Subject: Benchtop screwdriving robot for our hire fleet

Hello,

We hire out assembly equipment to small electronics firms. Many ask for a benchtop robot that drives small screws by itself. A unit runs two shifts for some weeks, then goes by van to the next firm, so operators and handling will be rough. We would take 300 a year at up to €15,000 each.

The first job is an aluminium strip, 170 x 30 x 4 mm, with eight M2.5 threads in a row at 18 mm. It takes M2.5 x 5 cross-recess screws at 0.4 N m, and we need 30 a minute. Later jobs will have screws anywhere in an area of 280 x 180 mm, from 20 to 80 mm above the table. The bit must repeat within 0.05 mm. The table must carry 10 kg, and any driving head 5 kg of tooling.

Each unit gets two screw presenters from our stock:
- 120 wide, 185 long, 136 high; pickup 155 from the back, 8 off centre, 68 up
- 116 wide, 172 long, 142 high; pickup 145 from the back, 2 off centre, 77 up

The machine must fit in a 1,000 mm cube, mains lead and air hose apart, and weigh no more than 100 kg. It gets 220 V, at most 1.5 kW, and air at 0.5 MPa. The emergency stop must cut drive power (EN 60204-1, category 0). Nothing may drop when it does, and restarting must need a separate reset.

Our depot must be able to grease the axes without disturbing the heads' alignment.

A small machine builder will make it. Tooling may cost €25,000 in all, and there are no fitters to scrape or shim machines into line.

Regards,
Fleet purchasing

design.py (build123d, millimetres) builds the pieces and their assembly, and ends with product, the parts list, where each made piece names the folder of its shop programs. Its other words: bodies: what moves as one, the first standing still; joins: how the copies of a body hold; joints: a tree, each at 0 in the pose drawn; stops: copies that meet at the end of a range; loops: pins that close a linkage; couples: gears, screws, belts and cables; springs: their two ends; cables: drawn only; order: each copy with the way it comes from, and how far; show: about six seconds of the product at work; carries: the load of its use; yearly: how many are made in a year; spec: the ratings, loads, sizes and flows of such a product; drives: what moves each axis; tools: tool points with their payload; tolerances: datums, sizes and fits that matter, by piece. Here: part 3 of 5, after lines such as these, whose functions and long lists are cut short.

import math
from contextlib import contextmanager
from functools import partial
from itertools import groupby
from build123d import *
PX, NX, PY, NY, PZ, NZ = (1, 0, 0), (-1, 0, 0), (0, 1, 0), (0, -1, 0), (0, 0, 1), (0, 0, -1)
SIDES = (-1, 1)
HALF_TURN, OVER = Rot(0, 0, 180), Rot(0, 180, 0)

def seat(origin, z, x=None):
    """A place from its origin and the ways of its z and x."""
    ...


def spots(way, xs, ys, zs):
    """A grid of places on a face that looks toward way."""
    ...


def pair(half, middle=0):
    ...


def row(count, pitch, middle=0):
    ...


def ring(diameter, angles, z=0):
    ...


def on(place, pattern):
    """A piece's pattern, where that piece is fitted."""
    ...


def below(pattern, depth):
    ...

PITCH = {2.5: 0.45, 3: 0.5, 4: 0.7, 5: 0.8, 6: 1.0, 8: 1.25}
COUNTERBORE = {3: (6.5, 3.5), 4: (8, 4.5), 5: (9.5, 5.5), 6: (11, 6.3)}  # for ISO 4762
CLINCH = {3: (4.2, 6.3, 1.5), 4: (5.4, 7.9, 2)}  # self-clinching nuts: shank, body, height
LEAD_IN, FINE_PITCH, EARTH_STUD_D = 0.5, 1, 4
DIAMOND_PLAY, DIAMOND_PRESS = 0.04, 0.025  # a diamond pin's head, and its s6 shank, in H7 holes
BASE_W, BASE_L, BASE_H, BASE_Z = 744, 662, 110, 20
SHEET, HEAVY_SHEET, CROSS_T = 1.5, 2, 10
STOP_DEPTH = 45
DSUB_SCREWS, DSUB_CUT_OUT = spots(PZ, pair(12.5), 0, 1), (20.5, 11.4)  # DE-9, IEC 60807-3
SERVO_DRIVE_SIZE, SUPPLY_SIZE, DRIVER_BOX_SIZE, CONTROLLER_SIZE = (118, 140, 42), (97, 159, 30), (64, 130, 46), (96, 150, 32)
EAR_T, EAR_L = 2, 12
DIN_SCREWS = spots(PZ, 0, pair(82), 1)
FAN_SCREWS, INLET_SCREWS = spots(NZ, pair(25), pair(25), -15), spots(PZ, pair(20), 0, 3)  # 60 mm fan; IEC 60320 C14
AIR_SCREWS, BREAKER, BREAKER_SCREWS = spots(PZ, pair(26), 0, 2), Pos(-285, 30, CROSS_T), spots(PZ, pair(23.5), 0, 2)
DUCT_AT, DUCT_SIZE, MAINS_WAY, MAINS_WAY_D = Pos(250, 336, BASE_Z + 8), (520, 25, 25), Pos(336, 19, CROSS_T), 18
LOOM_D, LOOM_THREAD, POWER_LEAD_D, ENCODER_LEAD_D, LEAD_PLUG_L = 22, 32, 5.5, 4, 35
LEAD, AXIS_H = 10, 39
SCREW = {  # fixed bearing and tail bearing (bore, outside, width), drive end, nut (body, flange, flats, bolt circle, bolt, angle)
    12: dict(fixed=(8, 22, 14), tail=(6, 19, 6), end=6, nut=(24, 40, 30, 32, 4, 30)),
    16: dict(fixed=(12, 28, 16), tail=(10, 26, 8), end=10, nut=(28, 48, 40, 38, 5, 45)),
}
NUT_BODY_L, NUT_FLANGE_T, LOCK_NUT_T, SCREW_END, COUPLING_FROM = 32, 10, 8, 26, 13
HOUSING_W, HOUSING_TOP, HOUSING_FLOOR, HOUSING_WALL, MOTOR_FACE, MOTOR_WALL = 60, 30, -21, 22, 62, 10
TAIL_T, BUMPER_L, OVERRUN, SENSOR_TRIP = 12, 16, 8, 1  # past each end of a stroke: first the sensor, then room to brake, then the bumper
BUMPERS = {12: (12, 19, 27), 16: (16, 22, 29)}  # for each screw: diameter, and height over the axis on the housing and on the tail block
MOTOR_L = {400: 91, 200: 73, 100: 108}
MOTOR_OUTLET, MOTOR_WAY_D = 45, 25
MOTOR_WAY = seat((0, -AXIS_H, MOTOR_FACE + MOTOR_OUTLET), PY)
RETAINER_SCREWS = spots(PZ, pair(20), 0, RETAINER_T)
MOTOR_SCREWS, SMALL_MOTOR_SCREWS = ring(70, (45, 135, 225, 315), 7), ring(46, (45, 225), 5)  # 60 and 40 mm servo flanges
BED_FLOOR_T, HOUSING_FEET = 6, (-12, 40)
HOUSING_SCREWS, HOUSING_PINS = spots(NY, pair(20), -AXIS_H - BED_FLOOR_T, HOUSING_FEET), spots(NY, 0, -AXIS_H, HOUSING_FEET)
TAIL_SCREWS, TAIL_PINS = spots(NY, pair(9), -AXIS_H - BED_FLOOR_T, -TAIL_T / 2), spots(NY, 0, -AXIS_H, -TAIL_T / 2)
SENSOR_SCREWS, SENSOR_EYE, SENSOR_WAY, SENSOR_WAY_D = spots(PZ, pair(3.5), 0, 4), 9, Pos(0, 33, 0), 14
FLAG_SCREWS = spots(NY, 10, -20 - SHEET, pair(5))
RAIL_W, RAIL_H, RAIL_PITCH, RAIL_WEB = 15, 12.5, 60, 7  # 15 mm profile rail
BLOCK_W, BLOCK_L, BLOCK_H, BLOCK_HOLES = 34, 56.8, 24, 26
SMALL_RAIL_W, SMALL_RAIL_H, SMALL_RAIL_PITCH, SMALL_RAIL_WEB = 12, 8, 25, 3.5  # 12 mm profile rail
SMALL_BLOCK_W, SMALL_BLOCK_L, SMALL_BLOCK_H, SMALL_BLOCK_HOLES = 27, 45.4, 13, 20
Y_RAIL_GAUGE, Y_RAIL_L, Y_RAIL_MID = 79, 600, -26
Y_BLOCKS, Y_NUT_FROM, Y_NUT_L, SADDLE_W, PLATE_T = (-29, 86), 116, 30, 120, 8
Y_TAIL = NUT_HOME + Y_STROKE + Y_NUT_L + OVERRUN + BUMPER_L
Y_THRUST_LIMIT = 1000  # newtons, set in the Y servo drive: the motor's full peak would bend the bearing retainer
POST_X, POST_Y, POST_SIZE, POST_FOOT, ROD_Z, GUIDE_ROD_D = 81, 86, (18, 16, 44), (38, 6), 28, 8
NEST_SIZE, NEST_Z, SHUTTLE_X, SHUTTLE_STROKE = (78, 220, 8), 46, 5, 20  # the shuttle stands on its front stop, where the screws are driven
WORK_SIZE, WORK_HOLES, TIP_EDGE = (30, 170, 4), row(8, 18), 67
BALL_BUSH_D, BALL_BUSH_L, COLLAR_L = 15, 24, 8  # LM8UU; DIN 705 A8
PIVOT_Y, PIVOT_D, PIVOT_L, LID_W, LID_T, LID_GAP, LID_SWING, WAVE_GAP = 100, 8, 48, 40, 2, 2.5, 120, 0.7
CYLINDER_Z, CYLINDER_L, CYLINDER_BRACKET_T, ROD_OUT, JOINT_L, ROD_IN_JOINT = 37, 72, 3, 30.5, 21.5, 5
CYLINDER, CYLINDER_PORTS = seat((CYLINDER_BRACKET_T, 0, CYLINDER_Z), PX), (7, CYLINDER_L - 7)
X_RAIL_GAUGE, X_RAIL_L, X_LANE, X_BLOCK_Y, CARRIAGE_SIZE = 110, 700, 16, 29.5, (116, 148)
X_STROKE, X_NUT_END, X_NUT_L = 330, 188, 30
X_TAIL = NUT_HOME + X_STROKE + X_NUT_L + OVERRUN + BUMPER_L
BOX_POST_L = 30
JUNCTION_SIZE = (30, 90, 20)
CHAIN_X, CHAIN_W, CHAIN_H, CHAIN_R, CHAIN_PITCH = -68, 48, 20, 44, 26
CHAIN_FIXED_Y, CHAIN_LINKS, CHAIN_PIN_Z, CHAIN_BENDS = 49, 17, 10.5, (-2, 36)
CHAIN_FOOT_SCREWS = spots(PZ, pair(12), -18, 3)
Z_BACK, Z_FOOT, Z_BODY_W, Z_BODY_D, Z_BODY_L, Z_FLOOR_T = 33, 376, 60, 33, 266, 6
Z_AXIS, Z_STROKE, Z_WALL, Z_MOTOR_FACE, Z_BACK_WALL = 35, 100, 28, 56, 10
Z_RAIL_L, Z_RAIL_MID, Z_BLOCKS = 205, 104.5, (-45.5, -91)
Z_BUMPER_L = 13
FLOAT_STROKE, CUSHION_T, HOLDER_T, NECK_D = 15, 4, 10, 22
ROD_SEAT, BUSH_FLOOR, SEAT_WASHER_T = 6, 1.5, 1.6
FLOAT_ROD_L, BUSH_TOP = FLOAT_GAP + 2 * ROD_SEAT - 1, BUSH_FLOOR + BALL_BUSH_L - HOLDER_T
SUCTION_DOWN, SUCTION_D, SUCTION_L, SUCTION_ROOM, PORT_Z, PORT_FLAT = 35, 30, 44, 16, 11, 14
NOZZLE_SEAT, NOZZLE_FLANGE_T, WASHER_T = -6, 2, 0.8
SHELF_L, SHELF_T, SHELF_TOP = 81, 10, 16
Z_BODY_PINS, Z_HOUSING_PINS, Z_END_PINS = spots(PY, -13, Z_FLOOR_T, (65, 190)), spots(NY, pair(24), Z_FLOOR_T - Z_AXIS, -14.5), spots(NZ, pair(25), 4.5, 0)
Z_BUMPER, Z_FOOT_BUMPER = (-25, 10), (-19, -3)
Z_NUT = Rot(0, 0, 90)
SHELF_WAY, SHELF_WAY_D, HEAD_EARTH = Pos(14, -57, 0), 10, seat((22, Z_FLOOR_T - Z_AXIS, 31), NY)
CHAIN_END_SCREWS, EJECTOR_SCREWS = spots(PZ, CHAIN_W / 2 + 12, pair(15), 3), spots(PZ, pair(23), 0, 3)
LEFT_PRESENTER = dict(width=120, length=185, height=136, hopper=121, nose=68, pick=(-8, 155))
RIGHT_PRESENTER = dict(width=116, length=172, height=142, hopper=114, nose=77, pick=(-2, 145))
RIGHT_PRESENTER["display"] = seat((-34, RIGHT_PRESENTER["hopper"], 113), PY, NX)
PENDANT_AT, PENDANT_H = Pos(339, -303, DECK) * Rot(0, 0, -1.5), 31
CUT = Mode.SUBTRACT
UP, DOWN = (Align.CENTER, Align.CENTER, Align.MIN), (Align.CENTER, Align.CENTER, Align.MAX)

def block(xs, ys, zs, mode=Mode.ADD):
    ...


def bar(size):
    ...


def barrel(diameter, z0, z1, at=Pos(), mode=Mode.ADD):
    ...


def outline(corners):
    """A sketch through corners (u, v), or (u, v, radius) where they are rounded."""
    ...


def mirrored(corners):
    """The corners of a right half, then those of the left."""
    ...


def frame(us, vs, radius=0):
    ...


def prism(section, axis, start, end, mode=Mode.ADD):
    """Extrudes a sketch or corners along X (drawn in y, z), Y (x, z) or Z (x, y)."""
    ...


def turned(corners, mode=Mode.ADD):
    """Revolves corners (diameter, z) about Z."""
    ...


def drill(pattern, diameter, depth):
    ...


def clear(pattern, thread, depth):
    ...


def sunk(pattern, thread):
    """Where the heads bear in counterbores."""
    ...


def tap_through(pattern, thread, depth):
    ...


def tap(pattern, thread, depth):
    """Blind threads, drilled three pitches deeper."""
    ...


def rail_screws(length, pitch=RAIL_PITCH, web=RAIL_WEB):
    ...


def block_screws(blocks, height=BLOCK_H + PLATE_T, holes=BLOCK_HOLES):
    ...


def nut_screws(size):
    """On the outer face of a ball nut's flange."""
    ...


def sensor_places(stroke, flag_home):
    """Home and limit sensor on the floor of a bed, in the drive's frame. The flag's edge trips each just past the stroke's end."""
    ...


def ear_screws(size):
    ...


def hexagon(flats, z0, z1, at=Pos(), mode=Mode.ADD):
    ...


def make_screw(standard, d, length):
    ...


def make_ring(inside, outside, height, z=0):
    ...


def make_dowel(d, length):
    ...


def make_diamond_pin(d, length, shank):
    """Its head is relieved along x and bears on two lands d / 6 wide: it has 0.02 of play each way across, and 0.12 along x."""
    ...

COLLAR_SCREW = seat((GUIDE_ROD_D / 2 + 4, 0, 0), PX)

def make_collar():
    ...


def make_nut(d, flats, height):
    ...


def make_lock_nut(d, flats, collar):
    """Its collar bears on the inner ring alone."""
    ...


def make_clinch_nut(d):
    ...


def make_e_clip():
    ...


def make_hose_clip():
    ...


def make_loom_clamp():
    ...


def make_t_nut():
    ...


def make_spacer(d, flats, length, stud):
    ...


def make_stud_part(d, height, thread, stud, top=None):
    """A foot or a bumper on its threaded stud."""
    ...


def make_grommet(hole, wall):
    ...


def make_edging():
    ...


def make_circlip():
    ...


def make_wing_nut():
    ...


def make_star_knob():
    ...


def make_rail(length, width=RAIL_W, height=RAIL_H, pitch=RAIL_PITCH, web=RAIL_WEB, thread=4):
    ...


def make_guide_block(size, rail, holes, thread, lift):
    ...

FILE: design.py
def make_shaft(length, tapped=False):
    d = GUIDE_ROD_D - 0.01
    with BuildPart() as rod:
        turned([(0, 0), (d - 1, 0), (d, LEAD_IN), (d, length - LEAD_IN), (d - 1, length), (0, length)])
        if tapped:
            tap([OVER], 4, 10)
            for s in SIDES:  # spanner flats
                block((s * 3.5, s * d), pair(d), (length - 18, length - 10), CUT)
    return rod.part


def make_ball_bush():
    with BuildPart() as bush:
        turned(frame((GUIDE_ROD_D + 0.02, BALL_BUSH_D - 0.02), pair(BALL_BUSH_L / 2)))
        for s in SIDES:
            turned(frame((14.3, 15), (s * 7.65, s * 8.75)), CUT)
    return bush.part


def make_ball_screw(size, tail):
    (journal, _, width), (tip, _, tip_w), end = SCREW[size]["fixed"], SCREW[size]["tail"], SCREW[size]["end"]
    k5 = tip + 0.006
    with BuildPart() as shaft:
        turned([(0, -tail - tip_w - 1), (tip - 1, -tail - tip_w - 1), (k5, -tail - tip_w - 0.5), (k5, -tail), (tip + 3.5, -tail), (tip + 3.5, 2 - tail), (size, 2 - tail),
                (size, -width), (journal, -width), (journal, LOCK_NUT_T + 2), (end, LOCK_NUT_T + 2), (end, SCREW_END - 0.5), (end - 1, SCREW_END), (0, SCREW_END)])
    return shaft.part


def make_ball_nut(size):
    body, flange, flats, _, thread, _ = SCREW[size]["nut"]
    with BuildPart() as nut:
        barrel(flange, 0, NUT_FLANGE_T)
        block(pair(flats / 2), pair(flange), pair(NUT_FLANGE_T), Mode.INTERSECT)
        barrel(body - 0.04, -NUT_BODY_L, 0)
        barrel(size + 0.06, -NUT_BODY_L, NUT_FLANGE_T, mode=CUT)
        clear(nut_screws(size), thread, NUT_FLANGE_T)
        drill(nut_screws(size), COUNTERBORE[thread][0] - 0.5, COUNTERBORE[thread][1])
    return nut.part


def coupling_screws(d, length):
    return spots(PY, d / 2 - 3.3, 3, pair(length / 2 - 5, length / 2))


def make_coupling(d, length, screw_end, motor_end):
    with BuildPart() as coupling:
        hub = SCREW_END - COUPLING_FROM
        turned([(screw_end, 0), (d, 0), (d, hub), (d - 2, hub), (d - 2, length - hub), (d, length - hub), (d, length), (motor_end, length),
                (motor_end, hub + 2), (screw_end, hub + 2)])
        for zs in ((0, hub - 1), (length - hub + 1, length)):
            block((0, d), pair(0.5), zs, CUT)
        drill(below(coupling_screws(d, length), -d), 6, d)
        clear(coupling_screws(d, length), 3, 3)
        tap_through(coupling_screws(d, length), 3, d)
    return coupling.part


def make_servo(watts):
    """AC servo with its encoder, and the outlet of its two leads toward the bed."""
    side, pilot, shaft, screws, thread = (40, 30, 8, SMALL_MOTOR_SCREWS, 4) if watts == 100 else (60, 50, 14, MOTOR_SCREWS, 5)
    half, flange, length = side / 2, screws[0].position.Z, MOTOR_L[watts]
    waist = 0.56 * half if watts == 100 else 0.64 * half
    with BuildPart() as motor:
        prism(frame(pair(half), pair(half), 2), "Z", 0, flange)
        prism(mirrored([(waist, -half), (waist, -waist, 4), (half, -waist), (half, waist), (waist, waist, 4), (waist, half)]), "Z", flange, length - 18)
        turned([(0, length - 18), (side - 3, length - 18), (side - 3, length, 3), (0, length)])
        block(pair(8), (-half - 7, -half), pair(8, MOTOR_OUTLET))
        barrel(pilot - 0.03, -2.5, 0)
        barrel(shaft + 0.06, -2.5, length - 8, mode=CUT)
        barrel(0.55 * side + 1, 9, 9 + watts / 10 + 16, mode=CUT)
        clear(screws, thread, flange)
    return motor.part


def make_servo_rotor(watts):
    side, shaft, reach = (40, 8, 25) if watts == 100 else (60, 14, 30)
    with BuildPart() as rotor:
        barrel(shaft, -reach, MOTOR_L[watts] - 8.1)
        barrel(0.55 * side, 9.1, 8.9 + watts / 10 + 16)
    return rotor.part


def make_photo_sensor():
    with BuildPart() as sensor:
        block(pair(6.8), (-4, 22), (0, 4))
        block(pair(6.8), (6, 22), (4, 6))
        for s in SIDES:
            block((s * 2.5, s * 6.8), pair(3, SENSOR_EYE), (6, 15))
        clear(SENSOR_SCREWS, 3, 4)
    return sensor.part


INNER_PLATE, OUTER_PLATE = (CHAIN_W / 2 - 4, CHAIN_W / 2 - 2.1), (CHAIN_W / 2 - 1.9, CHAIN_W / 2)


def chain_plates(plate, pins, z=0):
    """A pair of side plates, round about each pin. The inner ones carry the pins, which turn in the outer ones."""
    for s in SIDES:
        eyes = spots((s, 0, 0), 0, pins, z)
        for eye in eyes:
            barrel(CHAIN_H, *plate, eye)
        if len(pins) > 1:
            block([s * x for x in plate], pins, pair(CHAIN_H / 2, z))
        for eye in eyes:
            barrel(8, plate[0], CHAIN_W / 2, eye) if plate == INNER_PLATE else barrel(8.2, *plate, eye, CUT)


def make_chain_link(plate):
    with BuildPart() as link:
        block(pair(plate[1]), pair(5.5, CHAIN_PITCH / 2), pair(CHAIN_H / 2))
        block(pair(CHAIN_W / 2), pair(2.7, CHAIN_PITCH / 2), pair(CHAIN_H / 2))
        block(pair(plate[0]), (0, CHAIN_PITCH), pair(CHAIN_H / 2 - 3), CUT)
        chain_plates(plate, (0, CHAIN_PITCH))
    return link.part


def make_chain_foot():
    with BuildPart() as bracket:
        block(pair(CHAIN_W / 2), (-25, 0), (0, CHAIN_PIN_Z))
        block(pair(OUTER_PLATE[0]), (-25, 0), (3, CHAIN_PIN_Z), CUT)
        block(pair(OUTER_PLATE[0]), (-9, 0), (0, 3), CUT)
        chain_plates(OUTER_PLATE, (0,), CHAIN_PIN_Z)
        clear(CHAIN_FOOT_SCREWS, 4, 3)
    return bracket.part


def make_chain_end(side):
    """For the left (-1) or right (1) head. Its tongue is screwed on the chain shelf."""
    half, near, far = CHAIN_W / 2, -side * 11, -side * 23
    with BuildPart() as bracket:
        block((-half, half + 1), (near, far), (0, 3))
        block((half + 1, half + 19), pair(far), (0, 3))
        for s in SIDES:
            block([s * x for x in OUTER_PLATE], (0, far), (CHAIN_PIN_Z - CHAIN_H / 2, CHAIN_PIN_Z))
        chain_plates(OUTER_PLATE, (0,), CHAIN_PIN_Z)
        clear(CHAIN_END_SCREWS, 4, 3)
    return bracket.part


# ---------------------------------------------------------------- bought: driver and air
DRIVER_TOP, SOCKET_L, PLUG_L, CHUCK_END, BIT_L = 143, 13, 51, -53, 70
CHUCK_SCREW = seat((6, 0, CHUCK_END + 4), PX)
ELBOW_MOUTH, FILTER_L, TEE_ARM = seat((17, 0, 9), PX), 62, 17


def make_driver_body():
    with BuildPart() as body:
        turned([(0, 4), (31, 4, 1), (31, 52, 40), (35, 72, 40), (35, DRIVER_TOP, 3), (0, DRIVER_TOP)])
        side = Rot(0, 0, 14)
        with Locations(*[side * Pos(17, 0, z) * Rot(20, 0, 0) for z in row(3, 4.5, 114)]):
            Box(4, 9, 1.4, mode=CUT)
        drill(on(side, spots(PX, 17.5, 0, (76, 131))), 5, 3)
    return body.part


def make_driver_nose():
    with BuildPart() as nose:
        turned([(0, 4), (31, 4), (31, 0), (NECK_D - 0.02, 0), (NECK_D - 0.02, -SUCTION_DOWN), (20, -SUCTION_DOWN), (20, -SUCTION_DOWN - 9),
                (12.06, -SUCTION_DOWN - 9), (12.06, 0), (0, 0)])
    return nose.part


def make_driver_spindle():
    with BuildPart() as spindle:
        turned([(0, -0.05), (12, -0.05), (12, CHUCK_END), (4, CHUCK_END), (4, -SUCTION_DOWN), (0, -SUCTION_DOWN)])
        block((1, 2.5), pair(2.5), (-SUCTION_DOWN - 7, -SUCTION_DOWN))
        tap_through([CHUCK_SCREW], 3, 6)
    return spindle.part


def make_bit():
    with BuildPart() as bit:
        turned([(0, 0), (4, 0), (4, -30), (3, -31), (3, 2.5 - BIT_L), (0.8, -BIT_L), (0, -BIT_L)])
        block((1, 2), pair(2), (-7, 0), CUT)  # driving flat
        with Locations(*spots(PZ, pair(1.3), pair(1.3), -BIT_L)):
            Box(2, 2, 5, align=UP, mode=CUT)
    return bit.part


def make_driver_plug():
    ribs = [corner for z in range(26, 48, 4) for corner in ((12, z), (10, z), (10, z + 1.5), (12, z + 1.5))]
    with BuildPart() as plug:
        turned([(0, 0), (16, 0), (16, 21), (12, 23), *ribs, (10, PLUG_L), (0, PLUG_L)])
    return plug.part


def make_elbow(needle=False):
    with BuildPart() as elbow:
        hexagon(8, 0, 4)
        turned([(0, -4), (5, -4), (5, 4), (10.5, 4), (10.5, 15.5, 1.5), (0, 15.5)])
        barrel(9.5, -17, 0, ELBOW_MOUTH)
        if needle:
            turned([(0, 15.5), (7, 15.5), (7, 18), (3.5, 18), (3.5, 22), (5.5, 22), (5.5, 26), (0, 26)])
        barrel(2.5, -4, 11, mode=CUT)
        drill([ELBOW_MOUTH], 3, 17)
    return elbow.part


def make_tee(tube):
    """Its run lies along x, its branch along z."""
    with BuildPart() as tee:
        for d, mode in ((tube + 5, Mode.ADD), (tube - 1, CUT)):
            barrel(d, -TEE_ARM, TEE_ARM, seat((0, 0, 0), PX), mode)
            barrel(d - 0.5, 0, TEE_ARM, mode=mode)
    return tee.part


def make_vacuum_filter():
    with BuildPart() as cartridge:
        turned([(4, 0), (11, 0), (11, 10), (18, 11), (18, 18), (16.5, 18), (16.5, 44), (18, 44), (18, 51), (11, 52), (11, FILTER_L), (4, FILTER_L)])
    return cartridge.part


def make_ejector():
    with BuildPart() as ejector:
        bar((56, 28, 3))
        bar((34, 28, 40))
        block((-17, 0), pair(14), (40, 54))
        clear(EJECTOR_SCREWS, 4, 3)
    return ejector.part


def make_air_unit(bowl):
    """The filter regulator (with a bowl) or the fixture's valve (with two solenoids), on its foot plate."""
    with BuildPart() as unit:
        bar((62, 24, 2))
        block(pair(19), pair(14), (2, 36))
        barrel(28 if bowl else 20, -58 if bowl else -42, 42, seat((0, 0, 20), PY))
        clear(AIR_SCREWS, 4, 2)
    return unit.part


def make_cylinder():
    with BuildPart() as body:
        barrel(10, -8, 0)
        barrel(17, 0, CYLINDER_L)
        for z in CYLINDER_PORTS:
            block(pair(9), pair(9), pair(7, z))
        barrel(5.06, -8, CYLINDER_L - 6, mode=CUT)
        drill(spots(PY, 0, 9, CYLINDER_PORTS), 5, 5)
    return body.part


def make_floating_joint():
    with BuildPart() as link:
        turned([(0, -7), (5, -7), (5, 3), (16, 3, 1), (16, 13, 2), (0, 13)])
        hexagon(10, 0, 3)
        hexagon(8, 13, JOINT_L)
        drill([Pos(0, 0, JOINT_L)], 5, ROD_IN_JOINT + 2)
    return link.part


def make_reed_switch():
    with BuildPart() as switch:
        turned(frame((17, 19.4), pair(3)))
        block(pair(8), (0, 10), pair(3), CUT)
        block(pair(2.5), (-14, -9.2), (-13, 6))
    return switch.part


# ---------------------------------------------------------------- bought: electrics
def make_electric_unit(size):
    """A drive, supply or controller: finned case, two ears, and two plugs toward the wiring lane."""
    width, length, height = size
    with BuildPart() as unit:
        bar(size)
        bar((24, length + 2 * EAR_L, EAR_T))
        for s in SIDES:
            block((s * 9, s * (width / 2 - 4)), (length / 2, length / 2 + 10), (12, 28))
        with Locations(*spots(PZ, row(int(width // 12), 10), 0, height)):
            Box(4, length - 30, 6, mode=CUT)
        clear(ear_screws(size), 4, EAR_T)
    return unit.part


def make_lead_plug(side):
    with BuildPart() as plug:
        bar((side, side, LEAD_PLUG_L))
        block(pair(1.5), (0, side / 2 + 2), pair(7, LEAD_PLUG_L / 2))  # latch
    return plug.part


def make_duct():
    length, width, height = DUCT_SIZE
    with BuildPart() as duct:
        bar(DUCT_SIZE)
        block(pair(length / 2), pair(width / 2 - 1.2), (1.2, height - 1.2), CUT)
    return duct.part


def make_breaker():
    with BuildPart() as breaker:
        prism(frame(pair(28), pair(13), 2), "Z", 0, 2)
        prism(frame(pair(18), pair(11), 3), "Z", -45, 0)
        prism([(-9, 2), (9, 2), (9, 8), (0, 5), (-9, 4)], "X", -14, 14)
        clear(BREAKER_SCREWS, 3, 2)
    return breaker.part


def make_junction():
    with BuildPart() as strip:
        bar(JUNCTION_SIZE)
        bar((14, JUNCTION_SIZE[1] + 2 * EAR_L, EAR_T))
        drill(spots(PZ, pair(7), row(10, 8.5), JUNCTION_SIZE[2]), 5, 4)
        clear(ear_screws(JUNCTION_SIZE), 4, EAR_T)
    return strip.part


def make_din_rail():  # EN 60715, 35 x 7.5
    with BuildPart() as rail:
        prism(mirrored([(13.5, 0), (13.5, 6.5), (17.5, 6.5), (17.5, 7.5), (12.5, 7.5), (12.5, 1)]), "Y", -90, 90)
        clear(DIN_SCREWS, 4, 1)
    return rail.part


def make_din_unit(length, width, height):
    half, shoulder = length / 2, height - 12
    with BuildPart() as unit:
        prism(mirrored([(17.5, 7.5), (17.5, 6.5), (17, 6.5), (17.8, 3), (half, 3), (half, shoulder), (half - 13, shoulder), (half - 13, height)]), "Y", *pair(width / 2))
        drill(spots(PZ, pair(half - 6.5), row(int(width // 10), 10), shoulder), 6, 5)
    return unit.part

def make_fan():
    with BuildPart() as fan:
        prism(frame(pair(30), pair(30), 4), "Z", -15, 0)
        barrel(57, -15, 0, mode=CUT)
        barrel(25, -14, -1)
        with Locations(*[spot * Rot(40, 0, 0) for spot in ring(41, range(20, 360, 72), -7.5)]):
            Box(17.5, 12, 1)
        clear(FAN_SCREWS, 4, 15)
    return fan.part


INLET_PINS = [(-7, -2, -14), (7, -2, -14), (0, 2, -14)]  # IEC 60320 C13 and C14


def make_inlet():
    with BuildPart() as inlet:
        prism(frame(pair(25), pair(12.5), 4), "Z", 0, 3)
        prism(frame(pair(14), pair(10), 3), "Z", -40, 0)
        block(pair(12), pair(8), (-14, 3), CUT)
        with Locations(*INLET_PINS):
            bar((2, 4, 13))
        clear(INLET_SCREWS, 3, 3)
    return inlet.part


def make_mains_plug():
    with BuildPart() as plug:
        block(pair(11.9), pair(7.9), (-14, 4))
        prism(frame(pair(13), pair(9), 3), "Z", 4, 24)
        turned([(0, 24), (13, 24), (9, 42), (0, 42)])
        with Locations(*INLET_PINS):
            Box(2, 4, 14, align=UP, mode=CUT)
    return plug.part


def make_gland(thread, flats, way):
    with BuildPart() as gland:
        hexagon(flats, 0, 4)
        turned([(0, -8), (thread, -8), (thread, 5.5), (flats + 1, 5.5), (flats + 1, 17), (thread, 22), (0, 22)])
        barrel(way, -8, 22, mode=CUT)
    return gland.part


def make_stop_button():
    with BuildPart() as button:
        turned([(0, -26), (20, -26), (20, -12), (22, -12), (22, 0), (27, 0), (27, 5), (18, 5), (18, 8), (32, 8), (32, 15, 3), (16, 18, 10), (0, 18)])
    return button.part


def make_stop_contacts():
    with BuildPart() as contacts:
        prism(frame(pair(15), pair(20), 1.5), "Z", -STOP_DEPTH, -14)
        barrel(20, -26, -14, mode=CUT)
    return contacts.part


def make_start_button():
    with BuildPart() as button:
        turned([(0, -26), (20, -26), (20, -12), (22, -12), (22, 0), (25, 0), (23, 2), (17, 2), (17, 1), (16, 1), (16, 2.2), (0, 2.2)])
    return button.part


def make_panel_key():
    with BuildPart() as key:
        prism(frame(pair(9), pair(9), 1.5), "Z", 0, 4)
        barrel(12, -18, 0)
        barrel(9, 4, 7)
    return key.part


def make_rocker():
    with BuildPart() as switch:
        prism(frame(pair(16), pair(10), 1.5), "Z", 0, 2)
        block(pair(13.6), pair(6.6), (-16, 0))
        prism([(-13, 2), (13, 2), (13, 9), (0, 5), (-13, 4)], "Y", -7.5, 7.5)
        prism(mirrored([(14.2, -HEAVY_SHEET), (13.6, -9)]), "Y", -3, 3)
    return switch.part


def dsub_shell():
    return mirrored([(7.2, -4, 1.5), (8.4, 4, 1.5)])


def make_dsub():
    with BuildPart() as socket:
        prism(frame(pair(15.4), pair(6.3), 1), "Z", 0, 1)
        prism(dsub_shell(), "Z", 0, 7)
        prism(mirrored([(8.2, -5.35, 2.5), (10.1, 5.35, 2.5)]), "Z", -9, 0)
        drill(spots(PZ, row(5, 2.77), 1.4, 7) + spots(PZ, row(4, 2.77), -1.4, 7), 1.1, 4)
        clear(DSUB_SCREWS, 3, 1)
    return socket.part


# ---------------------------------------------------------------- bought: presenters and pendant
PRESENTER_SCREWS = [[seat((60, y, z), PX) for y, z in ((25, 127), (114, 113), (146, 61), (176, 31), (10, 27))],
                    [seat((-58, y, z), NX) for y, z in ((12, 131), (109, 122), (143, 70), (7, 36))]]
HOPPER_FROM, HOPPER_WALL, DISPLAY_BODY = 30, 9, frame(pair(15), pair(18))


def lid_tab(width, height):
    return (width / 2 - 3, width / 2), (59, 82), (height - 5, height)


def make_presenter_case(screws, width, length, height, hopper, nose, pick, display=None):
    with BuildPart() as case:
        prism([(0, 0), (length, 0), (length, nose, 2), (hopper, nose), (hopper, height, 7), (0, height, 7)], "X", *pair(width / 2))
        block(pair(width / 2 - HOPPER_WALL), (HOPPER_FROM + 3, hopper - HOPPER_WALL - 3), (25, height), CUT)
        block(pair(width / 2 - 2), (HOPPER_FROM, hopper - HOPPER_WALL), (height - 2, height), CUT)
        block(pair(9, pick[0]), (hopper - 15, pick[1]), (nose - 6, nose + 14), CUT)
        drill([Pos(pick[0], pick[1] - 10, nose)], 34, 6)
        drill([Pos(pick[0], pick[1] - 10, nose - 6), seat((pick[0], HOPPER_FROM + 3, nose), PY)], 8, 12)  # bearings of disc and drum
        drill(screws, 3, 6)
        barrel(11, 0, 4, seat((-38, 0, 20), NY))  # supply jack
        barrel(7, 0, 1.5, Pos(42, 16, height))  # lamp
        block((-48, -30), (10, 22), (height, height + 1.5))  # switch
        block((-14, 0), (0, 2), (72, 76), CUT)
        if display:
            extrude(display * outline(DISPLAY_BODY), -8, mode=CUT)
            block(pair(4, pick[0] - 14), (length - 8, length), (nose - 7, nose), CUT)  # sensor notch
            for d, reach in ((9, 2), (4, 13)):  # adjusting peg
                barrel(d, 0, reach, seat((-width / 2, 99, 70), NX))
        else:
            block(*lid_tab(width, height), CUT)
            drill(spots(PX, width / 2, 106, 62), 4, 3)
    return case.part


def make_presenter_lid(width, height, hopper, display=None, **_):
    with BuildPart() as lid:
        block(pair(width / 2 - 2), (HOPPER_FROM, hopper - HOPPER_WALL), (height - 2, height + 0.5))
        drill([Pos(-30, 75, height + 0.5)], 16, 1)
        if not display:
            block(*lid_tab(width, height))
    return lid.part


def make_presenter_works(nose, pick, **_):
    """Scoop drum, slotted rail and indexing disc."""
    x, y = pick
    drum = seat((x, HOPPER_FROM + 3, nose), PY)
    with BuildPart() as works:
        barrel(80, 0, 28, drum)
        barrel(76, 2, 28, drum, CUT)
        block(pair(4, x), (HOPPER_FROM + 4, y - 20), (nose - 6, nose + 2))
        barrel(26, -6, 2, Pos(x, y - 10, nose))
        for axle in (drum, Pos(x, y - 10, nose - 6)):
            barrel(8, -12, 0, axle)
        block(pair(1.3, x), (HOPPER_FROM + 8, y - 23), (nose - 4, nose + 2), CUT)
        drill(on(Pos(x, y - 10, 0), ring(20, range(0, 360, 90), nose + 2)), 2.7, 6)
    return works.part


def make_presenter_display():
    with BuildPart() as display:
        prism(frame(pair(17), pair(20), 2), "Z", 0, 1.2)
        prism(DISPLAY_BODY, "Z", -8, 0)
        block(pair(12), (-2, 9), (0.4, 1.2), CUT)
        drill(spots(PZ, row(3, 9), 14, 1.2), 3, 0.8)
        drill(spots(PZ, pair(10), (-8, -15), 1.2), 5.5, 0.4)
    return display.part


def pendant_outline(inset):
    return [(inset, inset - 59, 8), (88 - inset, inset - 59, 10), (106 - inset, inset - 38, 14), (228 - inset, inset - 38, 6),
            (228 - inset, 38 - inset, 6), (106 - inset, 38 - inset, 14), (88 - inset, 59 - inset, 10), (inset, 59 - inset, 8)]


PENDANT_SCREEN, PENDANT_BAR, PENDANT_SEAM = frame((16, 71), pair(38)), (81, 93), 13.5


def make_pendant_case():
    with BuildPart() as case:
        prism(pendant_outline(0), "Z", 0, PENDANT_H)
        fillet(case.edges().group_by(Axis.Z)[-1] + case.edges().group_by(Axis.Z)[0], 2.5)
        prism(pendant_outline(4), "Z", PENDANT_H - 1, PENDANT_H, CUT)
        prism(outline(pendant_outline(3)) & outline(frame(PENDANT_BAR, pair(60))), "Z", PENDANT_H - 1, PENDANT_H)
        prism(outline(pendant_outline(-1)) - outline(pendant_outline(0.4)), "Z", *pair(0.3, PENDANT_SEAM), CUT)
        with Locations(*spots(PZ, row(14, 7, 168), pair(38), PENDANT_H / 2)):
            Box(2, 1.2, 18, mode=CUT)
        socket = seat((228, 0, PENDANT_H / 2), PX)
        extrude(socket * outline(frame(pair(17), pair(7), 4)), -4, mode=CUT)
        extrude(socket * outline(dsub_shell()), -4)
    return case.part


def make_pendant_bezel():
    with BuildPart() as bezel:
        prism(pendant_outline(4), "Z", -1, 0)
        block((0, PENDANT_BAR[0]), pair(60), (-1, 0), Mode.INTERSECT)
        prism(PENDANT_SCREEN, "Z", -1, 0, CUT)
    return bezel.part


def make_pendant_keypad():
    with BuildPart() as keypad:
        prism(pendant_outline(4), "Z", -1, 0)
        block((0, PENDANT_BAR[1]), pair(60), (-1, 0), CUT)
        with Locations(*spots(PZ, row(7, 12.5, 176), row(5, 13), 0), *spots(PZ, 108, pair(22), 0)):
            bar((10, 10.5, 0.8))
        for spot in on(Pos(114, 0, 0), ring(20, range(0, 360, 90))):
            barrel(9, 0, 0.8, spot)
    return keypad.part


def make_pendant_screen():
    with BuildPart() as screen:
        prism(PENDANT_SCREEN, "Z", -1, -0.2)
    return screen.part


def make_workpiece():
    with BuildPart() as work:
        prism(frame(pair(WORK_SIZE[0] / 2), pair(WORK_SIZE[1] / 2), 5), "Z", -WORK_SIZE[2], 0)
        drill(spots(PZ, 0, WORK_HOLES, 0), 2.5, WORK_SIZE[2])
    return work.part


# ---------------------------------------------------------------- the pieces
PIECES, SHAPES = {}, {}
PLATE, PROFILE, STEEL, STAINLESS = "aluminium 6061-T6", "aluminium 6063-T6", "steel DC01", "stainless steel 304"
ANODISED, GREY = "aluminium", "#b9bbbf paint"


def made(material, finish, *names, **more):
    for name in names:
        folder = name.lower().replace(" ", "_")
        PIECES[name] = dict(folder=folder, material=material, finish=finish, **more)
        SHAPES[name] = globals()["make_" + folder]


def bought(name, what, shape, finish=None, material=None, grams=None, **more):
    PIECES[name] = {key: value for key, value in dict(bought=what, finish=finish, material=material, grams=grams, **more).items() if value}
    SHAPES[name] = shape


def point(place, x=0, y=0, z=0):
    return [round(v, 3) for v in (place * Pos(x, y, z)).position]


def heading(place, way=PZ):
    return [round(v, 6) for v in (place * Pos(*way)).position - place.position]


def threads(pattern, d, length, male=False, pitch=None):
    return [{"male": male, "d": d, "pitch": pitch or PITCH[d], "from": point(spot), "to": point(spot, z=-length)} for spot in pattern]


made(PROFILE, ANODISED, "Left base side", "Right base side", "Y bed", "Y cover", "Left upright", "Right upright", "Beam", "Z body", "Z cover")
made(PLATE, ANODISED, "Front plate", "Rear plate", "Deck bar", "Y housing", "X housing", "Y tail block", "X tail block", "Y nut bracket", "X nut bracket", "Saddle",
     "Cheek", "Table", "Rod post", "Bush block", "Push lug", "Carriage", "Carriage bar", "Head plate", "Z housing", "Z end plate", "Z slider", "Slide plate",
     "Tool plate", "Float bracket", "Driver holder", "Chain shelf", "Left mount", "Right mount", "Fence", "End bar", "Push block", "Knob bar")
made(PLATE, "#8b8478 anodised aluminium", "Fixture base")
made(PLATE, "#8b8478 anodised aluminium", "Nest", threads=threads([Pos(0, PIVOT_Y, NEST_SIZE[2])], 5, NEST_SIZE[2]))
made(PLATE, ANODISED, "Suction body", threads=threads([OVER], 12, 7.5, pitch=FINE_PITCH))
made(STEEL, GREY, "Deck panel", "Deck strip", "Front panel", "End cap", "Y cover end", "Left beam cover", "Right beam cover", "Under cover", "Rear box", "Motor hatch")
made(STEEL, "zinc steel", "Cover splice")
made("mild steel S235", "zinc steel", "Large retainer", "Small retainer")
made("galvanised steel DX51D", "zinc steel", "Bottom panel")
made("aluminium 5052-H32", ANODISED, "Head side plate")
made(STAINLESS, "stainless steel", "Flag", "Z flag", "Gap flag", "Nest lid", "Cylinder bracket")
made("stainless steel 303", "stainless steel", "Pivot pin")
made("stainless steel 303", "stainless steel", "Nozzle cap", threads=threads([Pos(0, 0, 6)], 12, 4.5, True, FINE_PITCH))
made("brass C360", "nickel", "Nozzle")
made("spring steel", "steel", "Float spring", "Nozzle spring")
made("acetal (POM)", "white plastic", "Clamp pad")
made("FR4", "green", "IO board")

for axis, size, tail in (("Y", 16, Y_TAIL), ("X", 12, X_TAIL), ("Z", 12, Z_BODY_L)):
    what = f"ball screw {size} x {LEAD} lead, C5, {tail + SCREW_END + SCREW[size]['tail'][2] + 1} long, ends machined, with flanged nut and wipers"
    bought(f"{axis} ball screw", what, lambda size=size, tail=tail: make_ball_screw(size, tail), "steel", "steel",
           threads=threads([Pos(0, 0, LOCK_NUT_T + 2)], SCREW[size]["fixed"][0], LOCK_NUT_T + 4, True, 1))
    bought(f"{axis} ball nut", what, lambda size=size: make_ball_nut(size), "steel", "steel")
for size, fixed, tail, fixed_race, tail_race in ((16, "7001", "6000", 17, 15.1), (12, "708", "626", 12.5, 10.2)):
    for code, what, race, (inside, outside, width) in ((fixed, f"angular contact ball bearing pair {fixed}A DB, preloaded, sealed", fixed_race, SCREW[size]["fixed"]),
                                                       (tail, f"BEARING {tail}", tail_race, SCREW[size]["tail"])):
        bought(f"Bearing {code} inner", what, partial(make_ring, inside, race, width), "steel", "steel")
        bought(f"Bearing {code} outer", what, partial(make_ring, race + 0.1, outside, width), "steel", "steel")
    journal = SCREW[size]["fixed"][0]
    bought(f"Lock nut M{journal}", f"bearing lock nut M{journal} x 1 with locking screw", partial(make_lock_nut, journal, {8: 14, 12: 19}[journal], fixed_race), "blackened steel", "steel",
           threads=threads([Pos(0, 0, LOCK_NUT_T)], journal, LOCK_NUT_T, pitch=1))
for axis, watts, torque, grams, extra, coupling in (("Y", 400, 1.27, 1250, "", (30, 35, 10, 14)), ("X", 200, 0.64, 850, "", (30, 35, 6, 14)),
                                                    ("Z", 100, 0.32, 650, ", power-off brake 0.32 N m 24 V", (20, 30, 6, 8))):
    what = f"AC servo motor {watts} W 220 V, {torque} N m, 3000 rpm, 17-bit encoder{extra}"
    bought(f"{axis} servo", what, partial(make_servo, watts), "black paint", "aluminium", round(0.75 * grams))
    bought(f"{axis} servo rotor", what, partial(make_servo_rotor, watts), "steel", "steel", round(0.25 * grams))
    bought(f"{axis} coupling", "clamping disc coupling {} x {}, bores {} and {}".format(*coupling), partial(make_coupling, *coupling), "aluminium", "aluminium",
           threads=threads(below(coupling_screws(*coupling[:2]), 3.5), 3, 6))
GUIDE, SMALL_GUIDE = "profile rail guide EGR15U with EGH15CA blocks", "profile rail guide MGN12 with MGN12H blocks"
bought("Y rail", GUIDE, partial(make_rail, Y_RAIL_L), "steel", "steel", 750)
bought("X rail", GUIDE, partial(make_rail, X_RAIL_L), "steel", "steel", 875)
bought("Guide block", GUIDE, partial(make_guide_block, (BLOCK_L, BLOCK_W, BLOCK_H), (RAIL_W, RAIL_H), BLOCK_HOLES, 4, 4.5), "steel", "steel", 150,
       threads=threads(block_screws([Pos()], BLOCK_H), 4, 5.2))
bought("Z rail", SMALL_GUIDE, partial(make_rail, Z_RAIL_L, SMALL_RAIL_W, SMALL_RAIL_H, SMALL_RAIL_PITCH, SMALL_RAIL_WEB, 3), "steel", "steel", 133)
bought("Z guide block", SMALL_GUIDE, partial(make_guide_block, (SMALL_BLOCK_L, SMALL_BLOCK_W, SMALL_BLOCK_H), (SMALL_RAIL_W, SMALL_RAIL_H), SMALL_BLOCK_HOLES, 3, 3),
       "steel", "steel", 54, threads=threads(block_screws([Pos()], SMALL_BLOCK_H, SMALL_BLOCK_HOLES), 3, 3.9))
for axis, d, length in (("Y", BUMPERS[16][0], BUMPER_L), ("X", BUMPERS[12][0], BUMPER_L), ("Z", 8, Z_BUMPER_L)):
    bought(f"{axis} bumper", f"urethane bumper {d} x {length}, Shore 90 A, on an M4 stud", partial(make_stud_part, d, length, 4, 6), "black rubber", "rubber", d // 4,
           threads=threads([Pos()], 4, 6, True))
bought("Photo sensor", "slot photo sensor EE-SX674, 24 V, home and limit switch", make_photo_sensor, "black plastic", "plastic", 5)
CHAIN, CHAIN_ENDS = "cable drag chain 14 x 40, R44, with end brackets", ("Left chain end", "Right chain end")
bought("Inner chain link", CHAIN, partial(make_chain_link, INNER_PLATE), "black plastic", "PA6", 12)
bought("Outer chain link", CHAIN, partial(make_chain_link, OUTER_PLATE), "black plastic", "PA6", 12)
bought("Chain foot", CHAIN, make_chain_foot, "black plastic", "PA6", 8)
for side, name in zip(SIDES, CHAIN_ENDS):
    bought(name, CHAIN, partial(make_chain_end, side), "black plastic", "PA6", 8)

DRIVER = "electric screwdriver, brushless motor 30 V 60 W with Hall encoder, planetary gearbox and clutch, 0.6 N m, 1000 rpm"
bought("Driver body", DRIVER, make_driver_body, "#45c0e0 plastic", "plastic", 230)
bought("Driver nose", DRIVER, make_driver_nose, "steel", "steel", 90, threads=threads([Pos(0, 0, -SUCTION_DOWN)], 20, 9, True, FINE_PITCH))
bought("Driver spindle", DRIVER, make_driver_spindle, "steel", "steel", 45, threads=threads([CHUCK_SCREW], 3, 4))
bought("Driver socket", DRIVER, partial(make_ring, 0, 13, SOCKET_L), "nickel", "brass", 10)
bought("Driver plug", DRIVER, make_driver_plug, "black plastic", "plastic", 12)
bought("Bit", "cross bit PH1, 4 mm shank with driving flat, 70 long", make_bit, "steel", "steel", 5)
bought("Chuck screw", "ISO4026 M3x4", partial(make_ring, 0, 3, 4, -4))
bought("Bit seal", "ORING 4x1.5", lambda: Torus(2.75, 0.75), "black rubber", "rubber NBR")
bought("Seal washer", "ISO7089 M4", partial(make_ring, 4.3, 9, WASHER_T))
bought("Float cushion", "urethane washer 8.5 x 16 x 4", partial(make_ring, 8.5, 16, CUSHION_T), "black rubber", "rubber", 1)
bought("Float rod", f"hardened ground shaft 8 g6 x {FLOAT_ROD_L}, with spanner flats, one end tapped M4", partial(make_shaft, FLOAT_ROD_L, True), "chrome", "steel",
       threads=threads([OVER], 4, 10))
bought("Seat washer", "ISO7089 M8", partial(make_ring, 8.4, 16, SEAT_WASHER_T))
bought("Elbow 6", "push-in elbow M5 for 6 mm tube", make_elbow, "black plastic", "plastic", 5, threads=threads([Pos()], 5, 4, True))
bought("Speed controller", "one-way flow control elbow M5 for 4 mm tube, meter-in, with lock nut", partial(make_elbow, True), "black plastic", "plastic", 7,
       threads=threads([Pos()], 5, 4, True))
for tube in (4, 6):
    bought(f"Tee {tube}", f"push-in tee for {tube} mm tube", partial(make_tee, tube), "black plastic", "plastic", 5)
bought("Vacuum filter", "inline vacuum filter for 6 mm tube", make_vacuum_filter, "#dcdcd6 plastic", "plastic", 12)
bought("Ejector", "vacuum ejector with 24 V 1 W solenoid valve and vacuum switch", make_ejector, "#d8d8d2 plastic", "plastic", 90)
bought("Air regulator", "filter regulator G1/4, 0.5 MPa, with bracket", partial(make_air_unit, True), "aluminium", "aluminium", 220)
bought("Fixture valve", "solenoid valve 5/3, spring-centred, exhaust centre, two coils 24 V 2 W, with bracket", partial(make_air_unit, False), "aluminium", "aluminium", 190)
AIR_CYLINDER = "pneumatic cylinder, bore 16, stroke 25, double acting, magnetic piston"
bought("Cylinder", AIR_CYLINDER, make_cylinder, "stainless steel", "aluminium", 45, threads=threads([Pos()], 10, 8, True, 1) + threads(spots(PY, 0, 9, CYLINDER_PORTS), 5, 5))
bought("Cylinder rod", AIR_CYLINDER, partial(make_ring, 0, 5, 90), "chrome", "steel", 17, threads=threads([Pos(0, 0, 15)], 5, 15, True))
bought("Floating joint", "floating joint M5 for a cylinder's rod, 0.5 mm and 5 degrees out of line", make_floating_joint, "nickel", "steel", 18,
       threads=threads([Pos()], 5, 7, True) + threads([Pos(0, 0, JOINT_L)], 5, ROD_IN_JOINT + 2))
bought("Reed switch", "reed switch 24 V with clip for a 16 mm cylinder", make_reed_switch, "black plastic", "PA6", 4)
bought("Cylinder nut", "ISO4035 M10x1", partial(make_nut, 10, 16, 5))
bought("Rod nut", "ISO4035 M5", partial(make_nut, 5, 8, 2.5))
GUIDE_ROD_L = 2 * POST_X + POST_SIZE[0]
bought("Guide rod", f"hardened ground shaft 8 g6 x {GUIDE_ROD_L}", partial(make_shaft, GUIDE_ROD_L), "chrome", "steel")
bought("Stop collar", "shaft collar DIN 705 A8", make_collar, "zinc steel", "steel", threads=threads([COLLAR_SCREW], 4, 4))
bought("Ball bush", "linear ball bushing LM8UU", make_ball_bush, "steel", "steel", 13)
bought("Circlip", "circlip DIN 471, 15 x 1", make_circlip, "blackened steel", "spring steel", flexible=True)
bought("Pivot clip", "DIN6799 6", make_e_clip)
bought("Wave washer", "DIN137 M8", partial(make_ring, 8.4, 16, 0.5))
bought("Lid spacer", "nylon spacer washer 8.2 x 16 x 2.5", partial(make_ring, 8.2, 16, LID_GAP), "white plastic", "PA6")
bought("Lid pad", "FOOT 6x3", lambda: Cone(2.5, 3, 3, align=DOWN), "black rubber", "rubber")
bought("Seat nut", "ISO4035 M5", partial(make_nut, 5, 8, LID_GAP))
bought("Hose clip", "P-clip for a 12 mm bundle", make_hose_clip, "black plastic", "PA6", 2)
bought("Pad nut", "ISO4035 M6", partial(make_nut, 6, 10, 3))
bought("Wing nut", "DIN315 M5", make_wing_nut)
bought("Workpiece", "customer's strip with eight M2.5 holes", make_workpiece, "#9a9384 paint", "aluminium", 54, prop=True)

for name, what, size, finish, grams in (("Servo drive", "AC servo drive 220 V 400 W, 2.8 A, 9 A peak", SERVO_DRIVE_SIZE, "dark grey plastic", 800),
                                        ("Driver controller", "screwdriver controller 220 V to 30 V 3 A, start input, torque output", DRIVER_BOX_SIZE, "black plastic", 450),
                                        ("Power supply", "enclosed power supply 220 V to 24 V 6.5 A 150 W", SUPPLY_SIZE, "aluminium", 480),
                                        ("Motion controller", "six-axis pulse motion controller 24 V 8 W", CONTROLLER_SIZE, "black paint", 450)):
    bought(name, what, partial(make_electric_unit, size), finish, "aluminium", grams)
DIN_UNITS = {  # what it is, its size, and the places of its copies along the rail
    "Safety relay": ("compact two-channel safety relay 24 V, monitored reset, 3 NO and 1 NC, 22.5 x 105 x 100", (105, 22.5, 103), [-65]),
    "Contactor": ("contactor 220 V 12 A, coil 24 V, with NC mirror contact, 45 x 58 x 75", (58, 45, 78), [14.5, -31]),
    "Terminal block": ("mains terminal block set 2.5 mm2: live, neutral and earth", (60, 40, 55), [57.5]),
}
for name, (what, size, _) in DIN_UNITS.items():
    bought(name, what + ", clips on a DIN rail", partial(make_din_unit, *size), "light grey plastic", "plastic", round(6 * size[1]))
bought("Breaker", "two-pole panel circuit breaker 10 A, 220 V", make_breaker, "black plastic", "plastic", 70)
bought("Mains duct", "self-adhesive wiring duct 25 x 25 with lid", make_duct, "light grey plastic", "PVC")
bought("Power plug", "keyed, latching in-line plug and socket, 4 ways, 300 V 9 A", partial(make_lead_plug, 10), "white plastic", "PA6", 4)
bought("Encoder plug", "keyed, latching in-line plug and socket, 9 ways, with screen contact", partial(make_lead_plug, 14), "white plastic", "PA6", 7)
bought("Earth lug", "ring terminal M4 with toothed washer, 1.5 mm2", partial(make_ring, 4.3, 9, 1), "tin", "copper")
bought("Earth screw", "ISO7045 M4x6", partial(make_screw, "ISO7045", 4, 6))
bought("Earth stud", "STUD M4x10", partial(make_ring, 0, EARTH_STUD_D, 10))
bought("Earth nut", "ISO4032 M4", partial(make_nut, 4, 7, 3.2))
bought("Jack post", "D-sub jack post M3", partial(make_spacer, 3, 5, 5, 7), "nickel", "brass", threads=threads([Pos()], 3, 7, True))
bought("Socket nut", "ISO4032 M3", partial(make_nut, 3, 5.5, 2.4))
for thread in CLINCH:
    bought(f"Clinch nut M{thread}", f"CLINCH M{thread}", partial(make_clinch_nut, thread))
bought("Set screw", "ISO4026 M4x4", partial(make_ring, 0, 4, 4, -4))
bought("DIN rail", "DIN rail 35 x 7.5 x 180", make_din_rail, "zinc steel", "steel")
bought("Terminal strip", "plug-in terminal strip, 20 ways, for the 24 V signals", make_junction, "green plastic", "plastic", 60)
bought("Fan", "fan 60 x 15, 24 V 2 W", make_fan, "black plastic", "plastic", 40)
bought("Mains inlet", "IEC C14 inlet with mains filter and fuse, 250 V 10 A", make_inlet, "black plastic", "plastic", 60)
bought("Mains plug", "IEC C13 cord plug with moulded strain relief, 250 V 10 A", make_mains_plug, "black plastic", "PVC", 25)
bought("Cable gland", "cable gland M12 x 1.5", partial(make_gland, 12, 15, 6.5), "#8a2a35 plastic", "plastic", 4, threads=threads([Pos()], 12, 8, True, 1.5))
bought("Loom gland", "split cable gland M32 x 1.5", partial(make_gland, LOOM_THREAD, 36, LOOM_D + 0.5), "black plastic", "plastic", 30,
       threads=threads([Pos()], LOOM_THREAD, 8, True, 1.5))
bought("Loom clamp", "saddle clamp for a 22 mm cable, strain relief", make_loom_clamp, "zinc steel", "steel")
bought("Box grommet", "clip-on rubber edging for 1.5 mm sheet", make_edging, "black rubber", "rubber EPDM")
for name, hole, wall in (("Bed", SENSOR_WAY_D, BED_FLOOR_T), ("Wide bed", MOTOR_WAY_D, BED_FLOOR_T), ("Plate", MAINS_WAY_D, CROSS_T), ("Shelf", SHELF_WAY_D, SHELF_T)):
    bought(f"{name} grommet", f"grommet for a {hole} hole in {wall} mm", partial(make_grommet, hole, wall), "black rubber", "rubber EPDM")
bought("Stop button", "emergency stop button 22 mm, latching, 2 NC", make_stop_button, "#d42032 plastic", "plastic", 40, threads=threads([Pos()], 22, 12, True, 1))
bought("Stop contacts", PIECES["Stop button"]["bought"], make_stop_contacts, "black plastic", "plastic", 25)
bought("Start button", "metal push button 22 mm, 24 V", make_start_button, "stainless steel", "steel", 30, threads=threads([Pos()], 22, 12, True, 1))
bought("Button nut", "panel nut M22 x 1", partial(make_nut, 22, 25, 3), "nickel", "brass", threads=threads([Pos(0, 0, 3)], 22, 3, pitch=1))
bought("Panel key", "square push button 12 mm, 24 V (home, reset)", make_panel_key, "#cfd8e6 plastic", "plastic", 6, threads=threads([Pos()], 12, 10, True, 1))
bought("Key nut", "panel nut M12 x 1", partial(make_nut, 12, 15, 2.5), "nickel", "brass", threads=threads([Pos(0, 0, 2.5)], 12, 2.5, pitch=1))
bought("Mains switch", "snap-in rocker switch 250 V 16 A", make_rocker, "#7a1c2a plastic", "PA6", 10)
bought("Pendant socket", "D-sub socket DE-9", make_dsub, "nickel", "steel", 8)
for side, sizes, screws, colour in (("Left", LEFT_PRESENTER, PRESENTER_SCREWS[0], "#1b1d1f"), ("Right", RIGHT_PRESENTER, PRESENTER_SCREWS[1], "#465052")):
    what = "rotary screw presenter for M2.5, 24 V 12 W, {width} x {length} x {height}".format(**sizes)
    bought(f"{side} presenter", what, partial(make_presenter_case, screws, **sizes), colour + " paint", "steel", 2300, threads=threads(screws, 3, 6))
    bought(f"{side} presenter lid", what, partial(make_presenter_lid, **sizes), "#8d8d8b plastic", "plastic", 25)
    bought(f"{side} presenter works", what, partial(make_presenter_works, **sizes), "steel", "steel", 300)
bought("Presenter display", PIECES["Right presenter"]["bought"], make_presenter_display, "#8fa8dc plastic", "plastic", 5)
PENDANT = "teach pendant with 320 x 240 screen"
bought("Pendant", PENDANT, make_pendant_case, "#b0b1b8 plastic", "ABS", 380)
bought("Pendant bezel", PENDANT, make_pendant_bezel, "#8fb0d8 plastic", "plastic", 5)
bought("Pendant keypad", PENDANT, make_pendant_keypad, "#8fb0d8 plastic", "plastic", 15)
bought("Pendant screen", PENDANT, make_pendant_screen, "#4d5a52 plastic", "plastic", 25)
bought("Foot", "rubber foot 36 x 18 on an M8 stud", partial(make_stud_part, 36, BASE_Z - HEAVY_SHEET, 8, 12, 28), "black rubber", "rubber", 40, threads=threads([Pos()], 8, 12, True))
bought("T nut", "T-slot nut M6 for a 6 mm slot", make_t_nut, "zinc steel", "steel", threads=threads([Pos()], 6, 4.5))
bought("Hole plug", "push-in rubber hole plug 11", partial(make_stud_part, 14, 1.5, 11.4, 4), "black rubber", "rubber", 1)
bought("Board standoff", "STANDOFF M3x10", partial(make_ring, 3, CLINCH[3][0], 10))
bought("Box spacer", "hexagon spacer M4 x 30, male and female", partial(make_spacer, 4, 8, BOX_POST_L, 6), "zinc steel", "steel",
       threads=threads([Pos()], 4, 6, True) + threads([Pos(0, 0, BOX_POST_L)], 4, 10))
bought("Star knob", "star knob 38 with M6 x 25 stud", make_star_knob, "black plastic", "plastic", 20, threads=threads([Pos()], 6, 25, True))


# ---------------------------------------------------------------- putting it together
PLACES, BODIES, JOINS, JOINTS, DRIVES, COUPLES, LOOPS, STOPS, SPRINGS, TOOLS = {}, {"frame": []}, [], [], [], [], [], [], [], []
BENCHES = [[]]
STANDARDS = {"Cap": "ISO4762", "Button": "ISO7380", "Pan": "ISO7045", "Countersunk": "ISO10642"}


def enter(piece, place, body):
    PLACES.setdefault(piece, []).append(place)
    name = f"{piece}-{len(PLACES[piece])}"
    BODIES.setdefault(body, []).append(name)
    return name


def step(names, place, way, travel):
    """way is in the coordinates of place: a direction, or a list of moves from the seat outward."""
    move = {"path": [heading(place, leg) for leg in way]} if isinstance(way, list) else {"from": heading(place, way), "travel": travel}
    BENCHES[-1].append({"put": names, **(move if BENCHES[-1] else {})})


def fit(piece, places, way=PZ, body="frame", travel=60):
    names = []
    for place in places if isinstance(places, list) else [places]:
        names.append(enter(piece, place, body))
        step(names[-1:], place, way, travel)
    return names if isinstance(places, list) else names[0]


def fit_unit(parts, way=PZ, travel=60):
    """The parts (piece, place, body) of one bought unit come in together."""
    names = [enter(*part) for part in parts]
    step(names, parts[0][1], way, travel)
    return names


def screw(kind, d, length, pattern, body="frame", shaken=False):
    """Short screws from M4 up, and those that are shaken or turned on, get thread lock."""
    piece = f"{kind} screw M{d}x{length}" + " with thread lock" * (shaken or length <= 2.5 * d and d > 3)
    bought(piece, f"{STANDARDS[kind]} M{d}x{length}", partial(make_screw, STANDARDS[kind], d, length), "stainless steel")
    for _, alike in groupby(pattern, heading):
        alike = list(alike)
        step([enter(piece, spot, body) for spot in alike], alike[0], PZ, length + 12)


def dowel(d, length, pattern, depth, piece, body="frame"):
    """Pins, pressed so far below their places into the copy of piece that was fitted last.

    The second of a pair is a diamond pin, relieved toward the first, so that the holes' distance may scatter.
    """
    first, *others = below(pattern, depth)
    plain, diamond, shank = f"Dowel pin {d}x{length}", f"Diamond pin {d}x{length}", 5 if length < 16 else 6.5
    bought(plain, f"ISO2338 {d}x{length}", partial(make_dowel, d, length), "steel")
    pins = [fit(plain, first, body=body, travel=length + 12)]
    for spot in others:
        bought(diamond, f"hardened diamond locating pin {d - DIAMOND_PLAY:g} x {length}, shank {d} s6 x {shank}", partial(make_diamond_pin, d, length, shank), "steel", "steel")
        pins.append(fit(diamond, seat(spot.position, heading(spot), tuple(first.position - spot.position)), body=body, travel=length + 12))
    for pin in pins:
        join(pin, f"{piece}-{len(PLACES[piece])}", "press")
    return pins[0]


@contextmanager
def aside(name, place=Pos(), way=PZ, travel=150):
    """What is fitted inside is built on a bench of its own, and then put in as one."""
    BENCHES.append([])
    yield
    steps = BENCHES.pop()
    step(["@" + name], place, way, travel)
    BENCHES[-1].insert(-1, {"group": name, "steps": steps})


def join(a, b, how):
    JOINS.append([a, b, how])


def joint(name, kind, base, moves, place, axis, **more):
    JOINTS.append({"name": name, "type": kind, "on": base, "moves": moves, "at": point(place), "axis": list(axis), **more})


def fit_sheet(piece, place, t, nuts=(), thread=3, earth=None):
    """A sheet with its self-clinching nuts and its earth stud."""
    sheet = fit(piece, place)
    for nut in fit(f"Clinch nut M{thread}", [place * spot * Pos(0, 0, -t) * OVER for spot in nuts], travel=12):
        join(nut, sheet, "press")
    if earth:
        join(fit("Earth stud", place * earth * Pos(0, 0, -t), NZ), sheet, "press")
        fit("Earth lug", place * earth, travel=12)
        fit("Earth nut", place * earth * Pos(0, 0, 1), travel=12)
    return sheet


def fit_earth_screw(place, body="frame"):
    fit("Earth lug", place, body=body, travel=20)
    fit("Earth screw", place * Pos(0, 0, 1), body=body, travel=20)


def fit_guide(rail, places, length, blocks, base, moves):
    for place in places:
        mine = [b for b in blocks if abs((place.inverse() * b).position.Y) < 1]
        fit(rail, place, body=base)
        if rail == "Z rail":
            screw("Cap", 3, 8, on(place, rail_screws(length, SMALL_RAIL_PITCH, SMALL_RAIL_WEB)), base)
        else:
            screw("Cap", 4, 16, on(place, rail_screws(length)), base)
        fit("Z guide block" if rail == "Z rail" else "Guide block", sorted(mine, key=lambda b: (place.inverse() * b).position.X), PX, moves, length)


def fit_lead_plugs(places, body="frame", way=PX):
    for piece, place in zip(("Power plug", "Encoder plug"), places):
        fit(piece, place, way, body)


def fit_ball_screw_drive(name, at, base, moves, carrier, carrier_at, axis, stroke):
    """One axis from nut to motor. carrier is the piece that holds the nut."""
    kind, turns = name[0].upper(), name + " screw"
    size, tail, face, watts, torque, speed = {"Y": (16, Y_TAIL, MOTOR_FACE, 400, 1.27, 500), "X": (12, X_TAIL, MOTOR_FACE, 200, 0.64, 500),
                                              "Z": (12, Z_BODY_L, Z_MOTOR_FACE, 100, 0.32, 350)}[kind]
    fixed, free, plate = ("7001", "6000", "Large retainer") if size == 16 else ("708", "626", "Small retainer")
    nut_at = carrier_at * {"Y": Pos(0, 0, -Y_NUT_L / 2) * OVER * Z_NUT, "X": Pos(0, 0, -X_NUT_L / 2) * OVER, "Z": Z_NUT}[kind]
    motor_at, tail_at, bolt = at * Pos(0, 0, face), at * Pos(0, 0, -tail), SCREW[size]["nut"][4]

    shaft, nut = fit_unit([(f"{kind} ball screw", at, turns), (f"{kind} ball nut", nut_at, moves)])
    fit(carrier, carrier_at, NZ if kind == "Z" else PZ, moves, tail)
    screw("Cap", bolt, 12, sunk(on(nut_at, nut_screws(size)), bolt), moves)
    with aside(name + " housing", at, travel=70):
        fit(f"{kind} housing", at, body=base)
        fit(f"{kind} bumper", at * seat((*Z_BUMPER, -Z_WALL) if kind == "Z" else (0, BUMPERS[size][1], -HOUSING_WALL), NZ), body=base)
        dowel(*((4, 12, on(at, Z_HOUSING_PINS), 6.5) if kind == "Z" else (5, 16, on(at, HOUSING_PINS), 10)), f"{kind} housing", base)
    bearing_at = at * Pos(0, 0, -SCREW[size]["fixed"][2])
    fit_unit([(f"Bearing {fixed} outer", bearing_at, base), (f"Bearing {fixed} inner", bearing_at, turns)], travel=90)
    fit(f"Lock nut M{SCREW[size]['fixed'][0]}", at, body=turns, travel=80)
    fit(plate, at, [(0, 0, 30), (0, 70, 0)], base)
    screw("Cap", 4, 12, on(at, RETAINER_SCREWS), base)
    coupling = fit(f"{kind} coupling", at * Pos(0, 0, COUPLING_FROM), body=turns)
    motor, rotor = fit_unit([(f"{kind} servo", motor_at, base), (f"{kind} servo rotor", motor_at, turns)])
    screw("Cap", *((4, 12, on(motor_at, SMALL_MOTOR_SCREWS)) if watts == 100 else (5, 16, on(motor_at, MOTOR_SCREWS))), base)
    screw("Cap", 3, 8, on(at * Pos(0, 0, COUPLING_FROM), coupling_screws(*((20, 30) if kind == "Z" else (30, 35)))), turns, shaken=True)
    bearing_at = tail_at * Pos(0, 0, -SCREW[size]["tail"][2])
    _, inner = fit_unit([(f"Bearing {free} outer", bearing_at, base), (f"Bearing {free} inner", bearing_at, turns)], NZ)
    if kind != "Z":
        fit(f"{kind} tail block", tail_at, NZ, base)
        fit(f"{kind} bumper", tail_at * Pos(0, BUMPERS[size][2], 0), [(0, 0, 10), (0, 60, 0)], base)
        dowel(5, 16, on(tail_at, TAIL_PINS), 10, f"{kind} tail block")
    join(coupling, shaft, "clamp")
    join(coupling, rotor, "clamp")
    join(inner, shaft, "press")

    thrust = round(0.9 * 2000 * math.pi * torque / LEAD)
    joint(name, "slide", base, moves, carrier_at, axis, range=stroke)
    joint(turns, "hinge", base, turns, at, axis)
    COUPLES.append({"follows": turns, "drive": name, "ratio": -360 / LEAD, "between": [shaft, nut], "unit": True})
    DRIVES.append({"joint": name, "by": [motor, rotor], "rated": thrust, "peak": Y_THRUST_LIMIT if kind == "Y" else 3 * thrust, "speed": speed, "brake": kind == "Z"})

def fit_in_bed(name, at, moves, carrier_at, flag_at, axis, stroke, flag_home, tail):
    """An X or Y drive is built on the bench, lowered on its dowels into its bed and screwed from below."""
    for sensor in on(at, sensor_places(stroke[1] - stroke[0], flag_home)):
        fit("Bed grommet", sensor * SENSOR_WAY, travel=90)
        fit("Photo sensor", sensor, travel=90)
        screw("Pan", 3, 10, on(sensor, SENSOR_SCREWS))
    fit("Wide bed grommet", at * MOTOR_WAY, travel=90)
    with aside(name + " drive", at, PY):
        fit_ball_screw_drive(name, at, "frame", moves, f"{name[0].upper()} nut bracket", carrier_at, axis, stroke)
        fit("Flag", flag_at, NY, moves)
        screw("Button", 3, 5, on(flag_at, FLAG_SCREWS), moves, shaken=True)
    screw("Cap", 5, 16, on(at, HOUSING_SCREWS + on(Pos(0, 0, -tail), TAIL_SCREWS)))
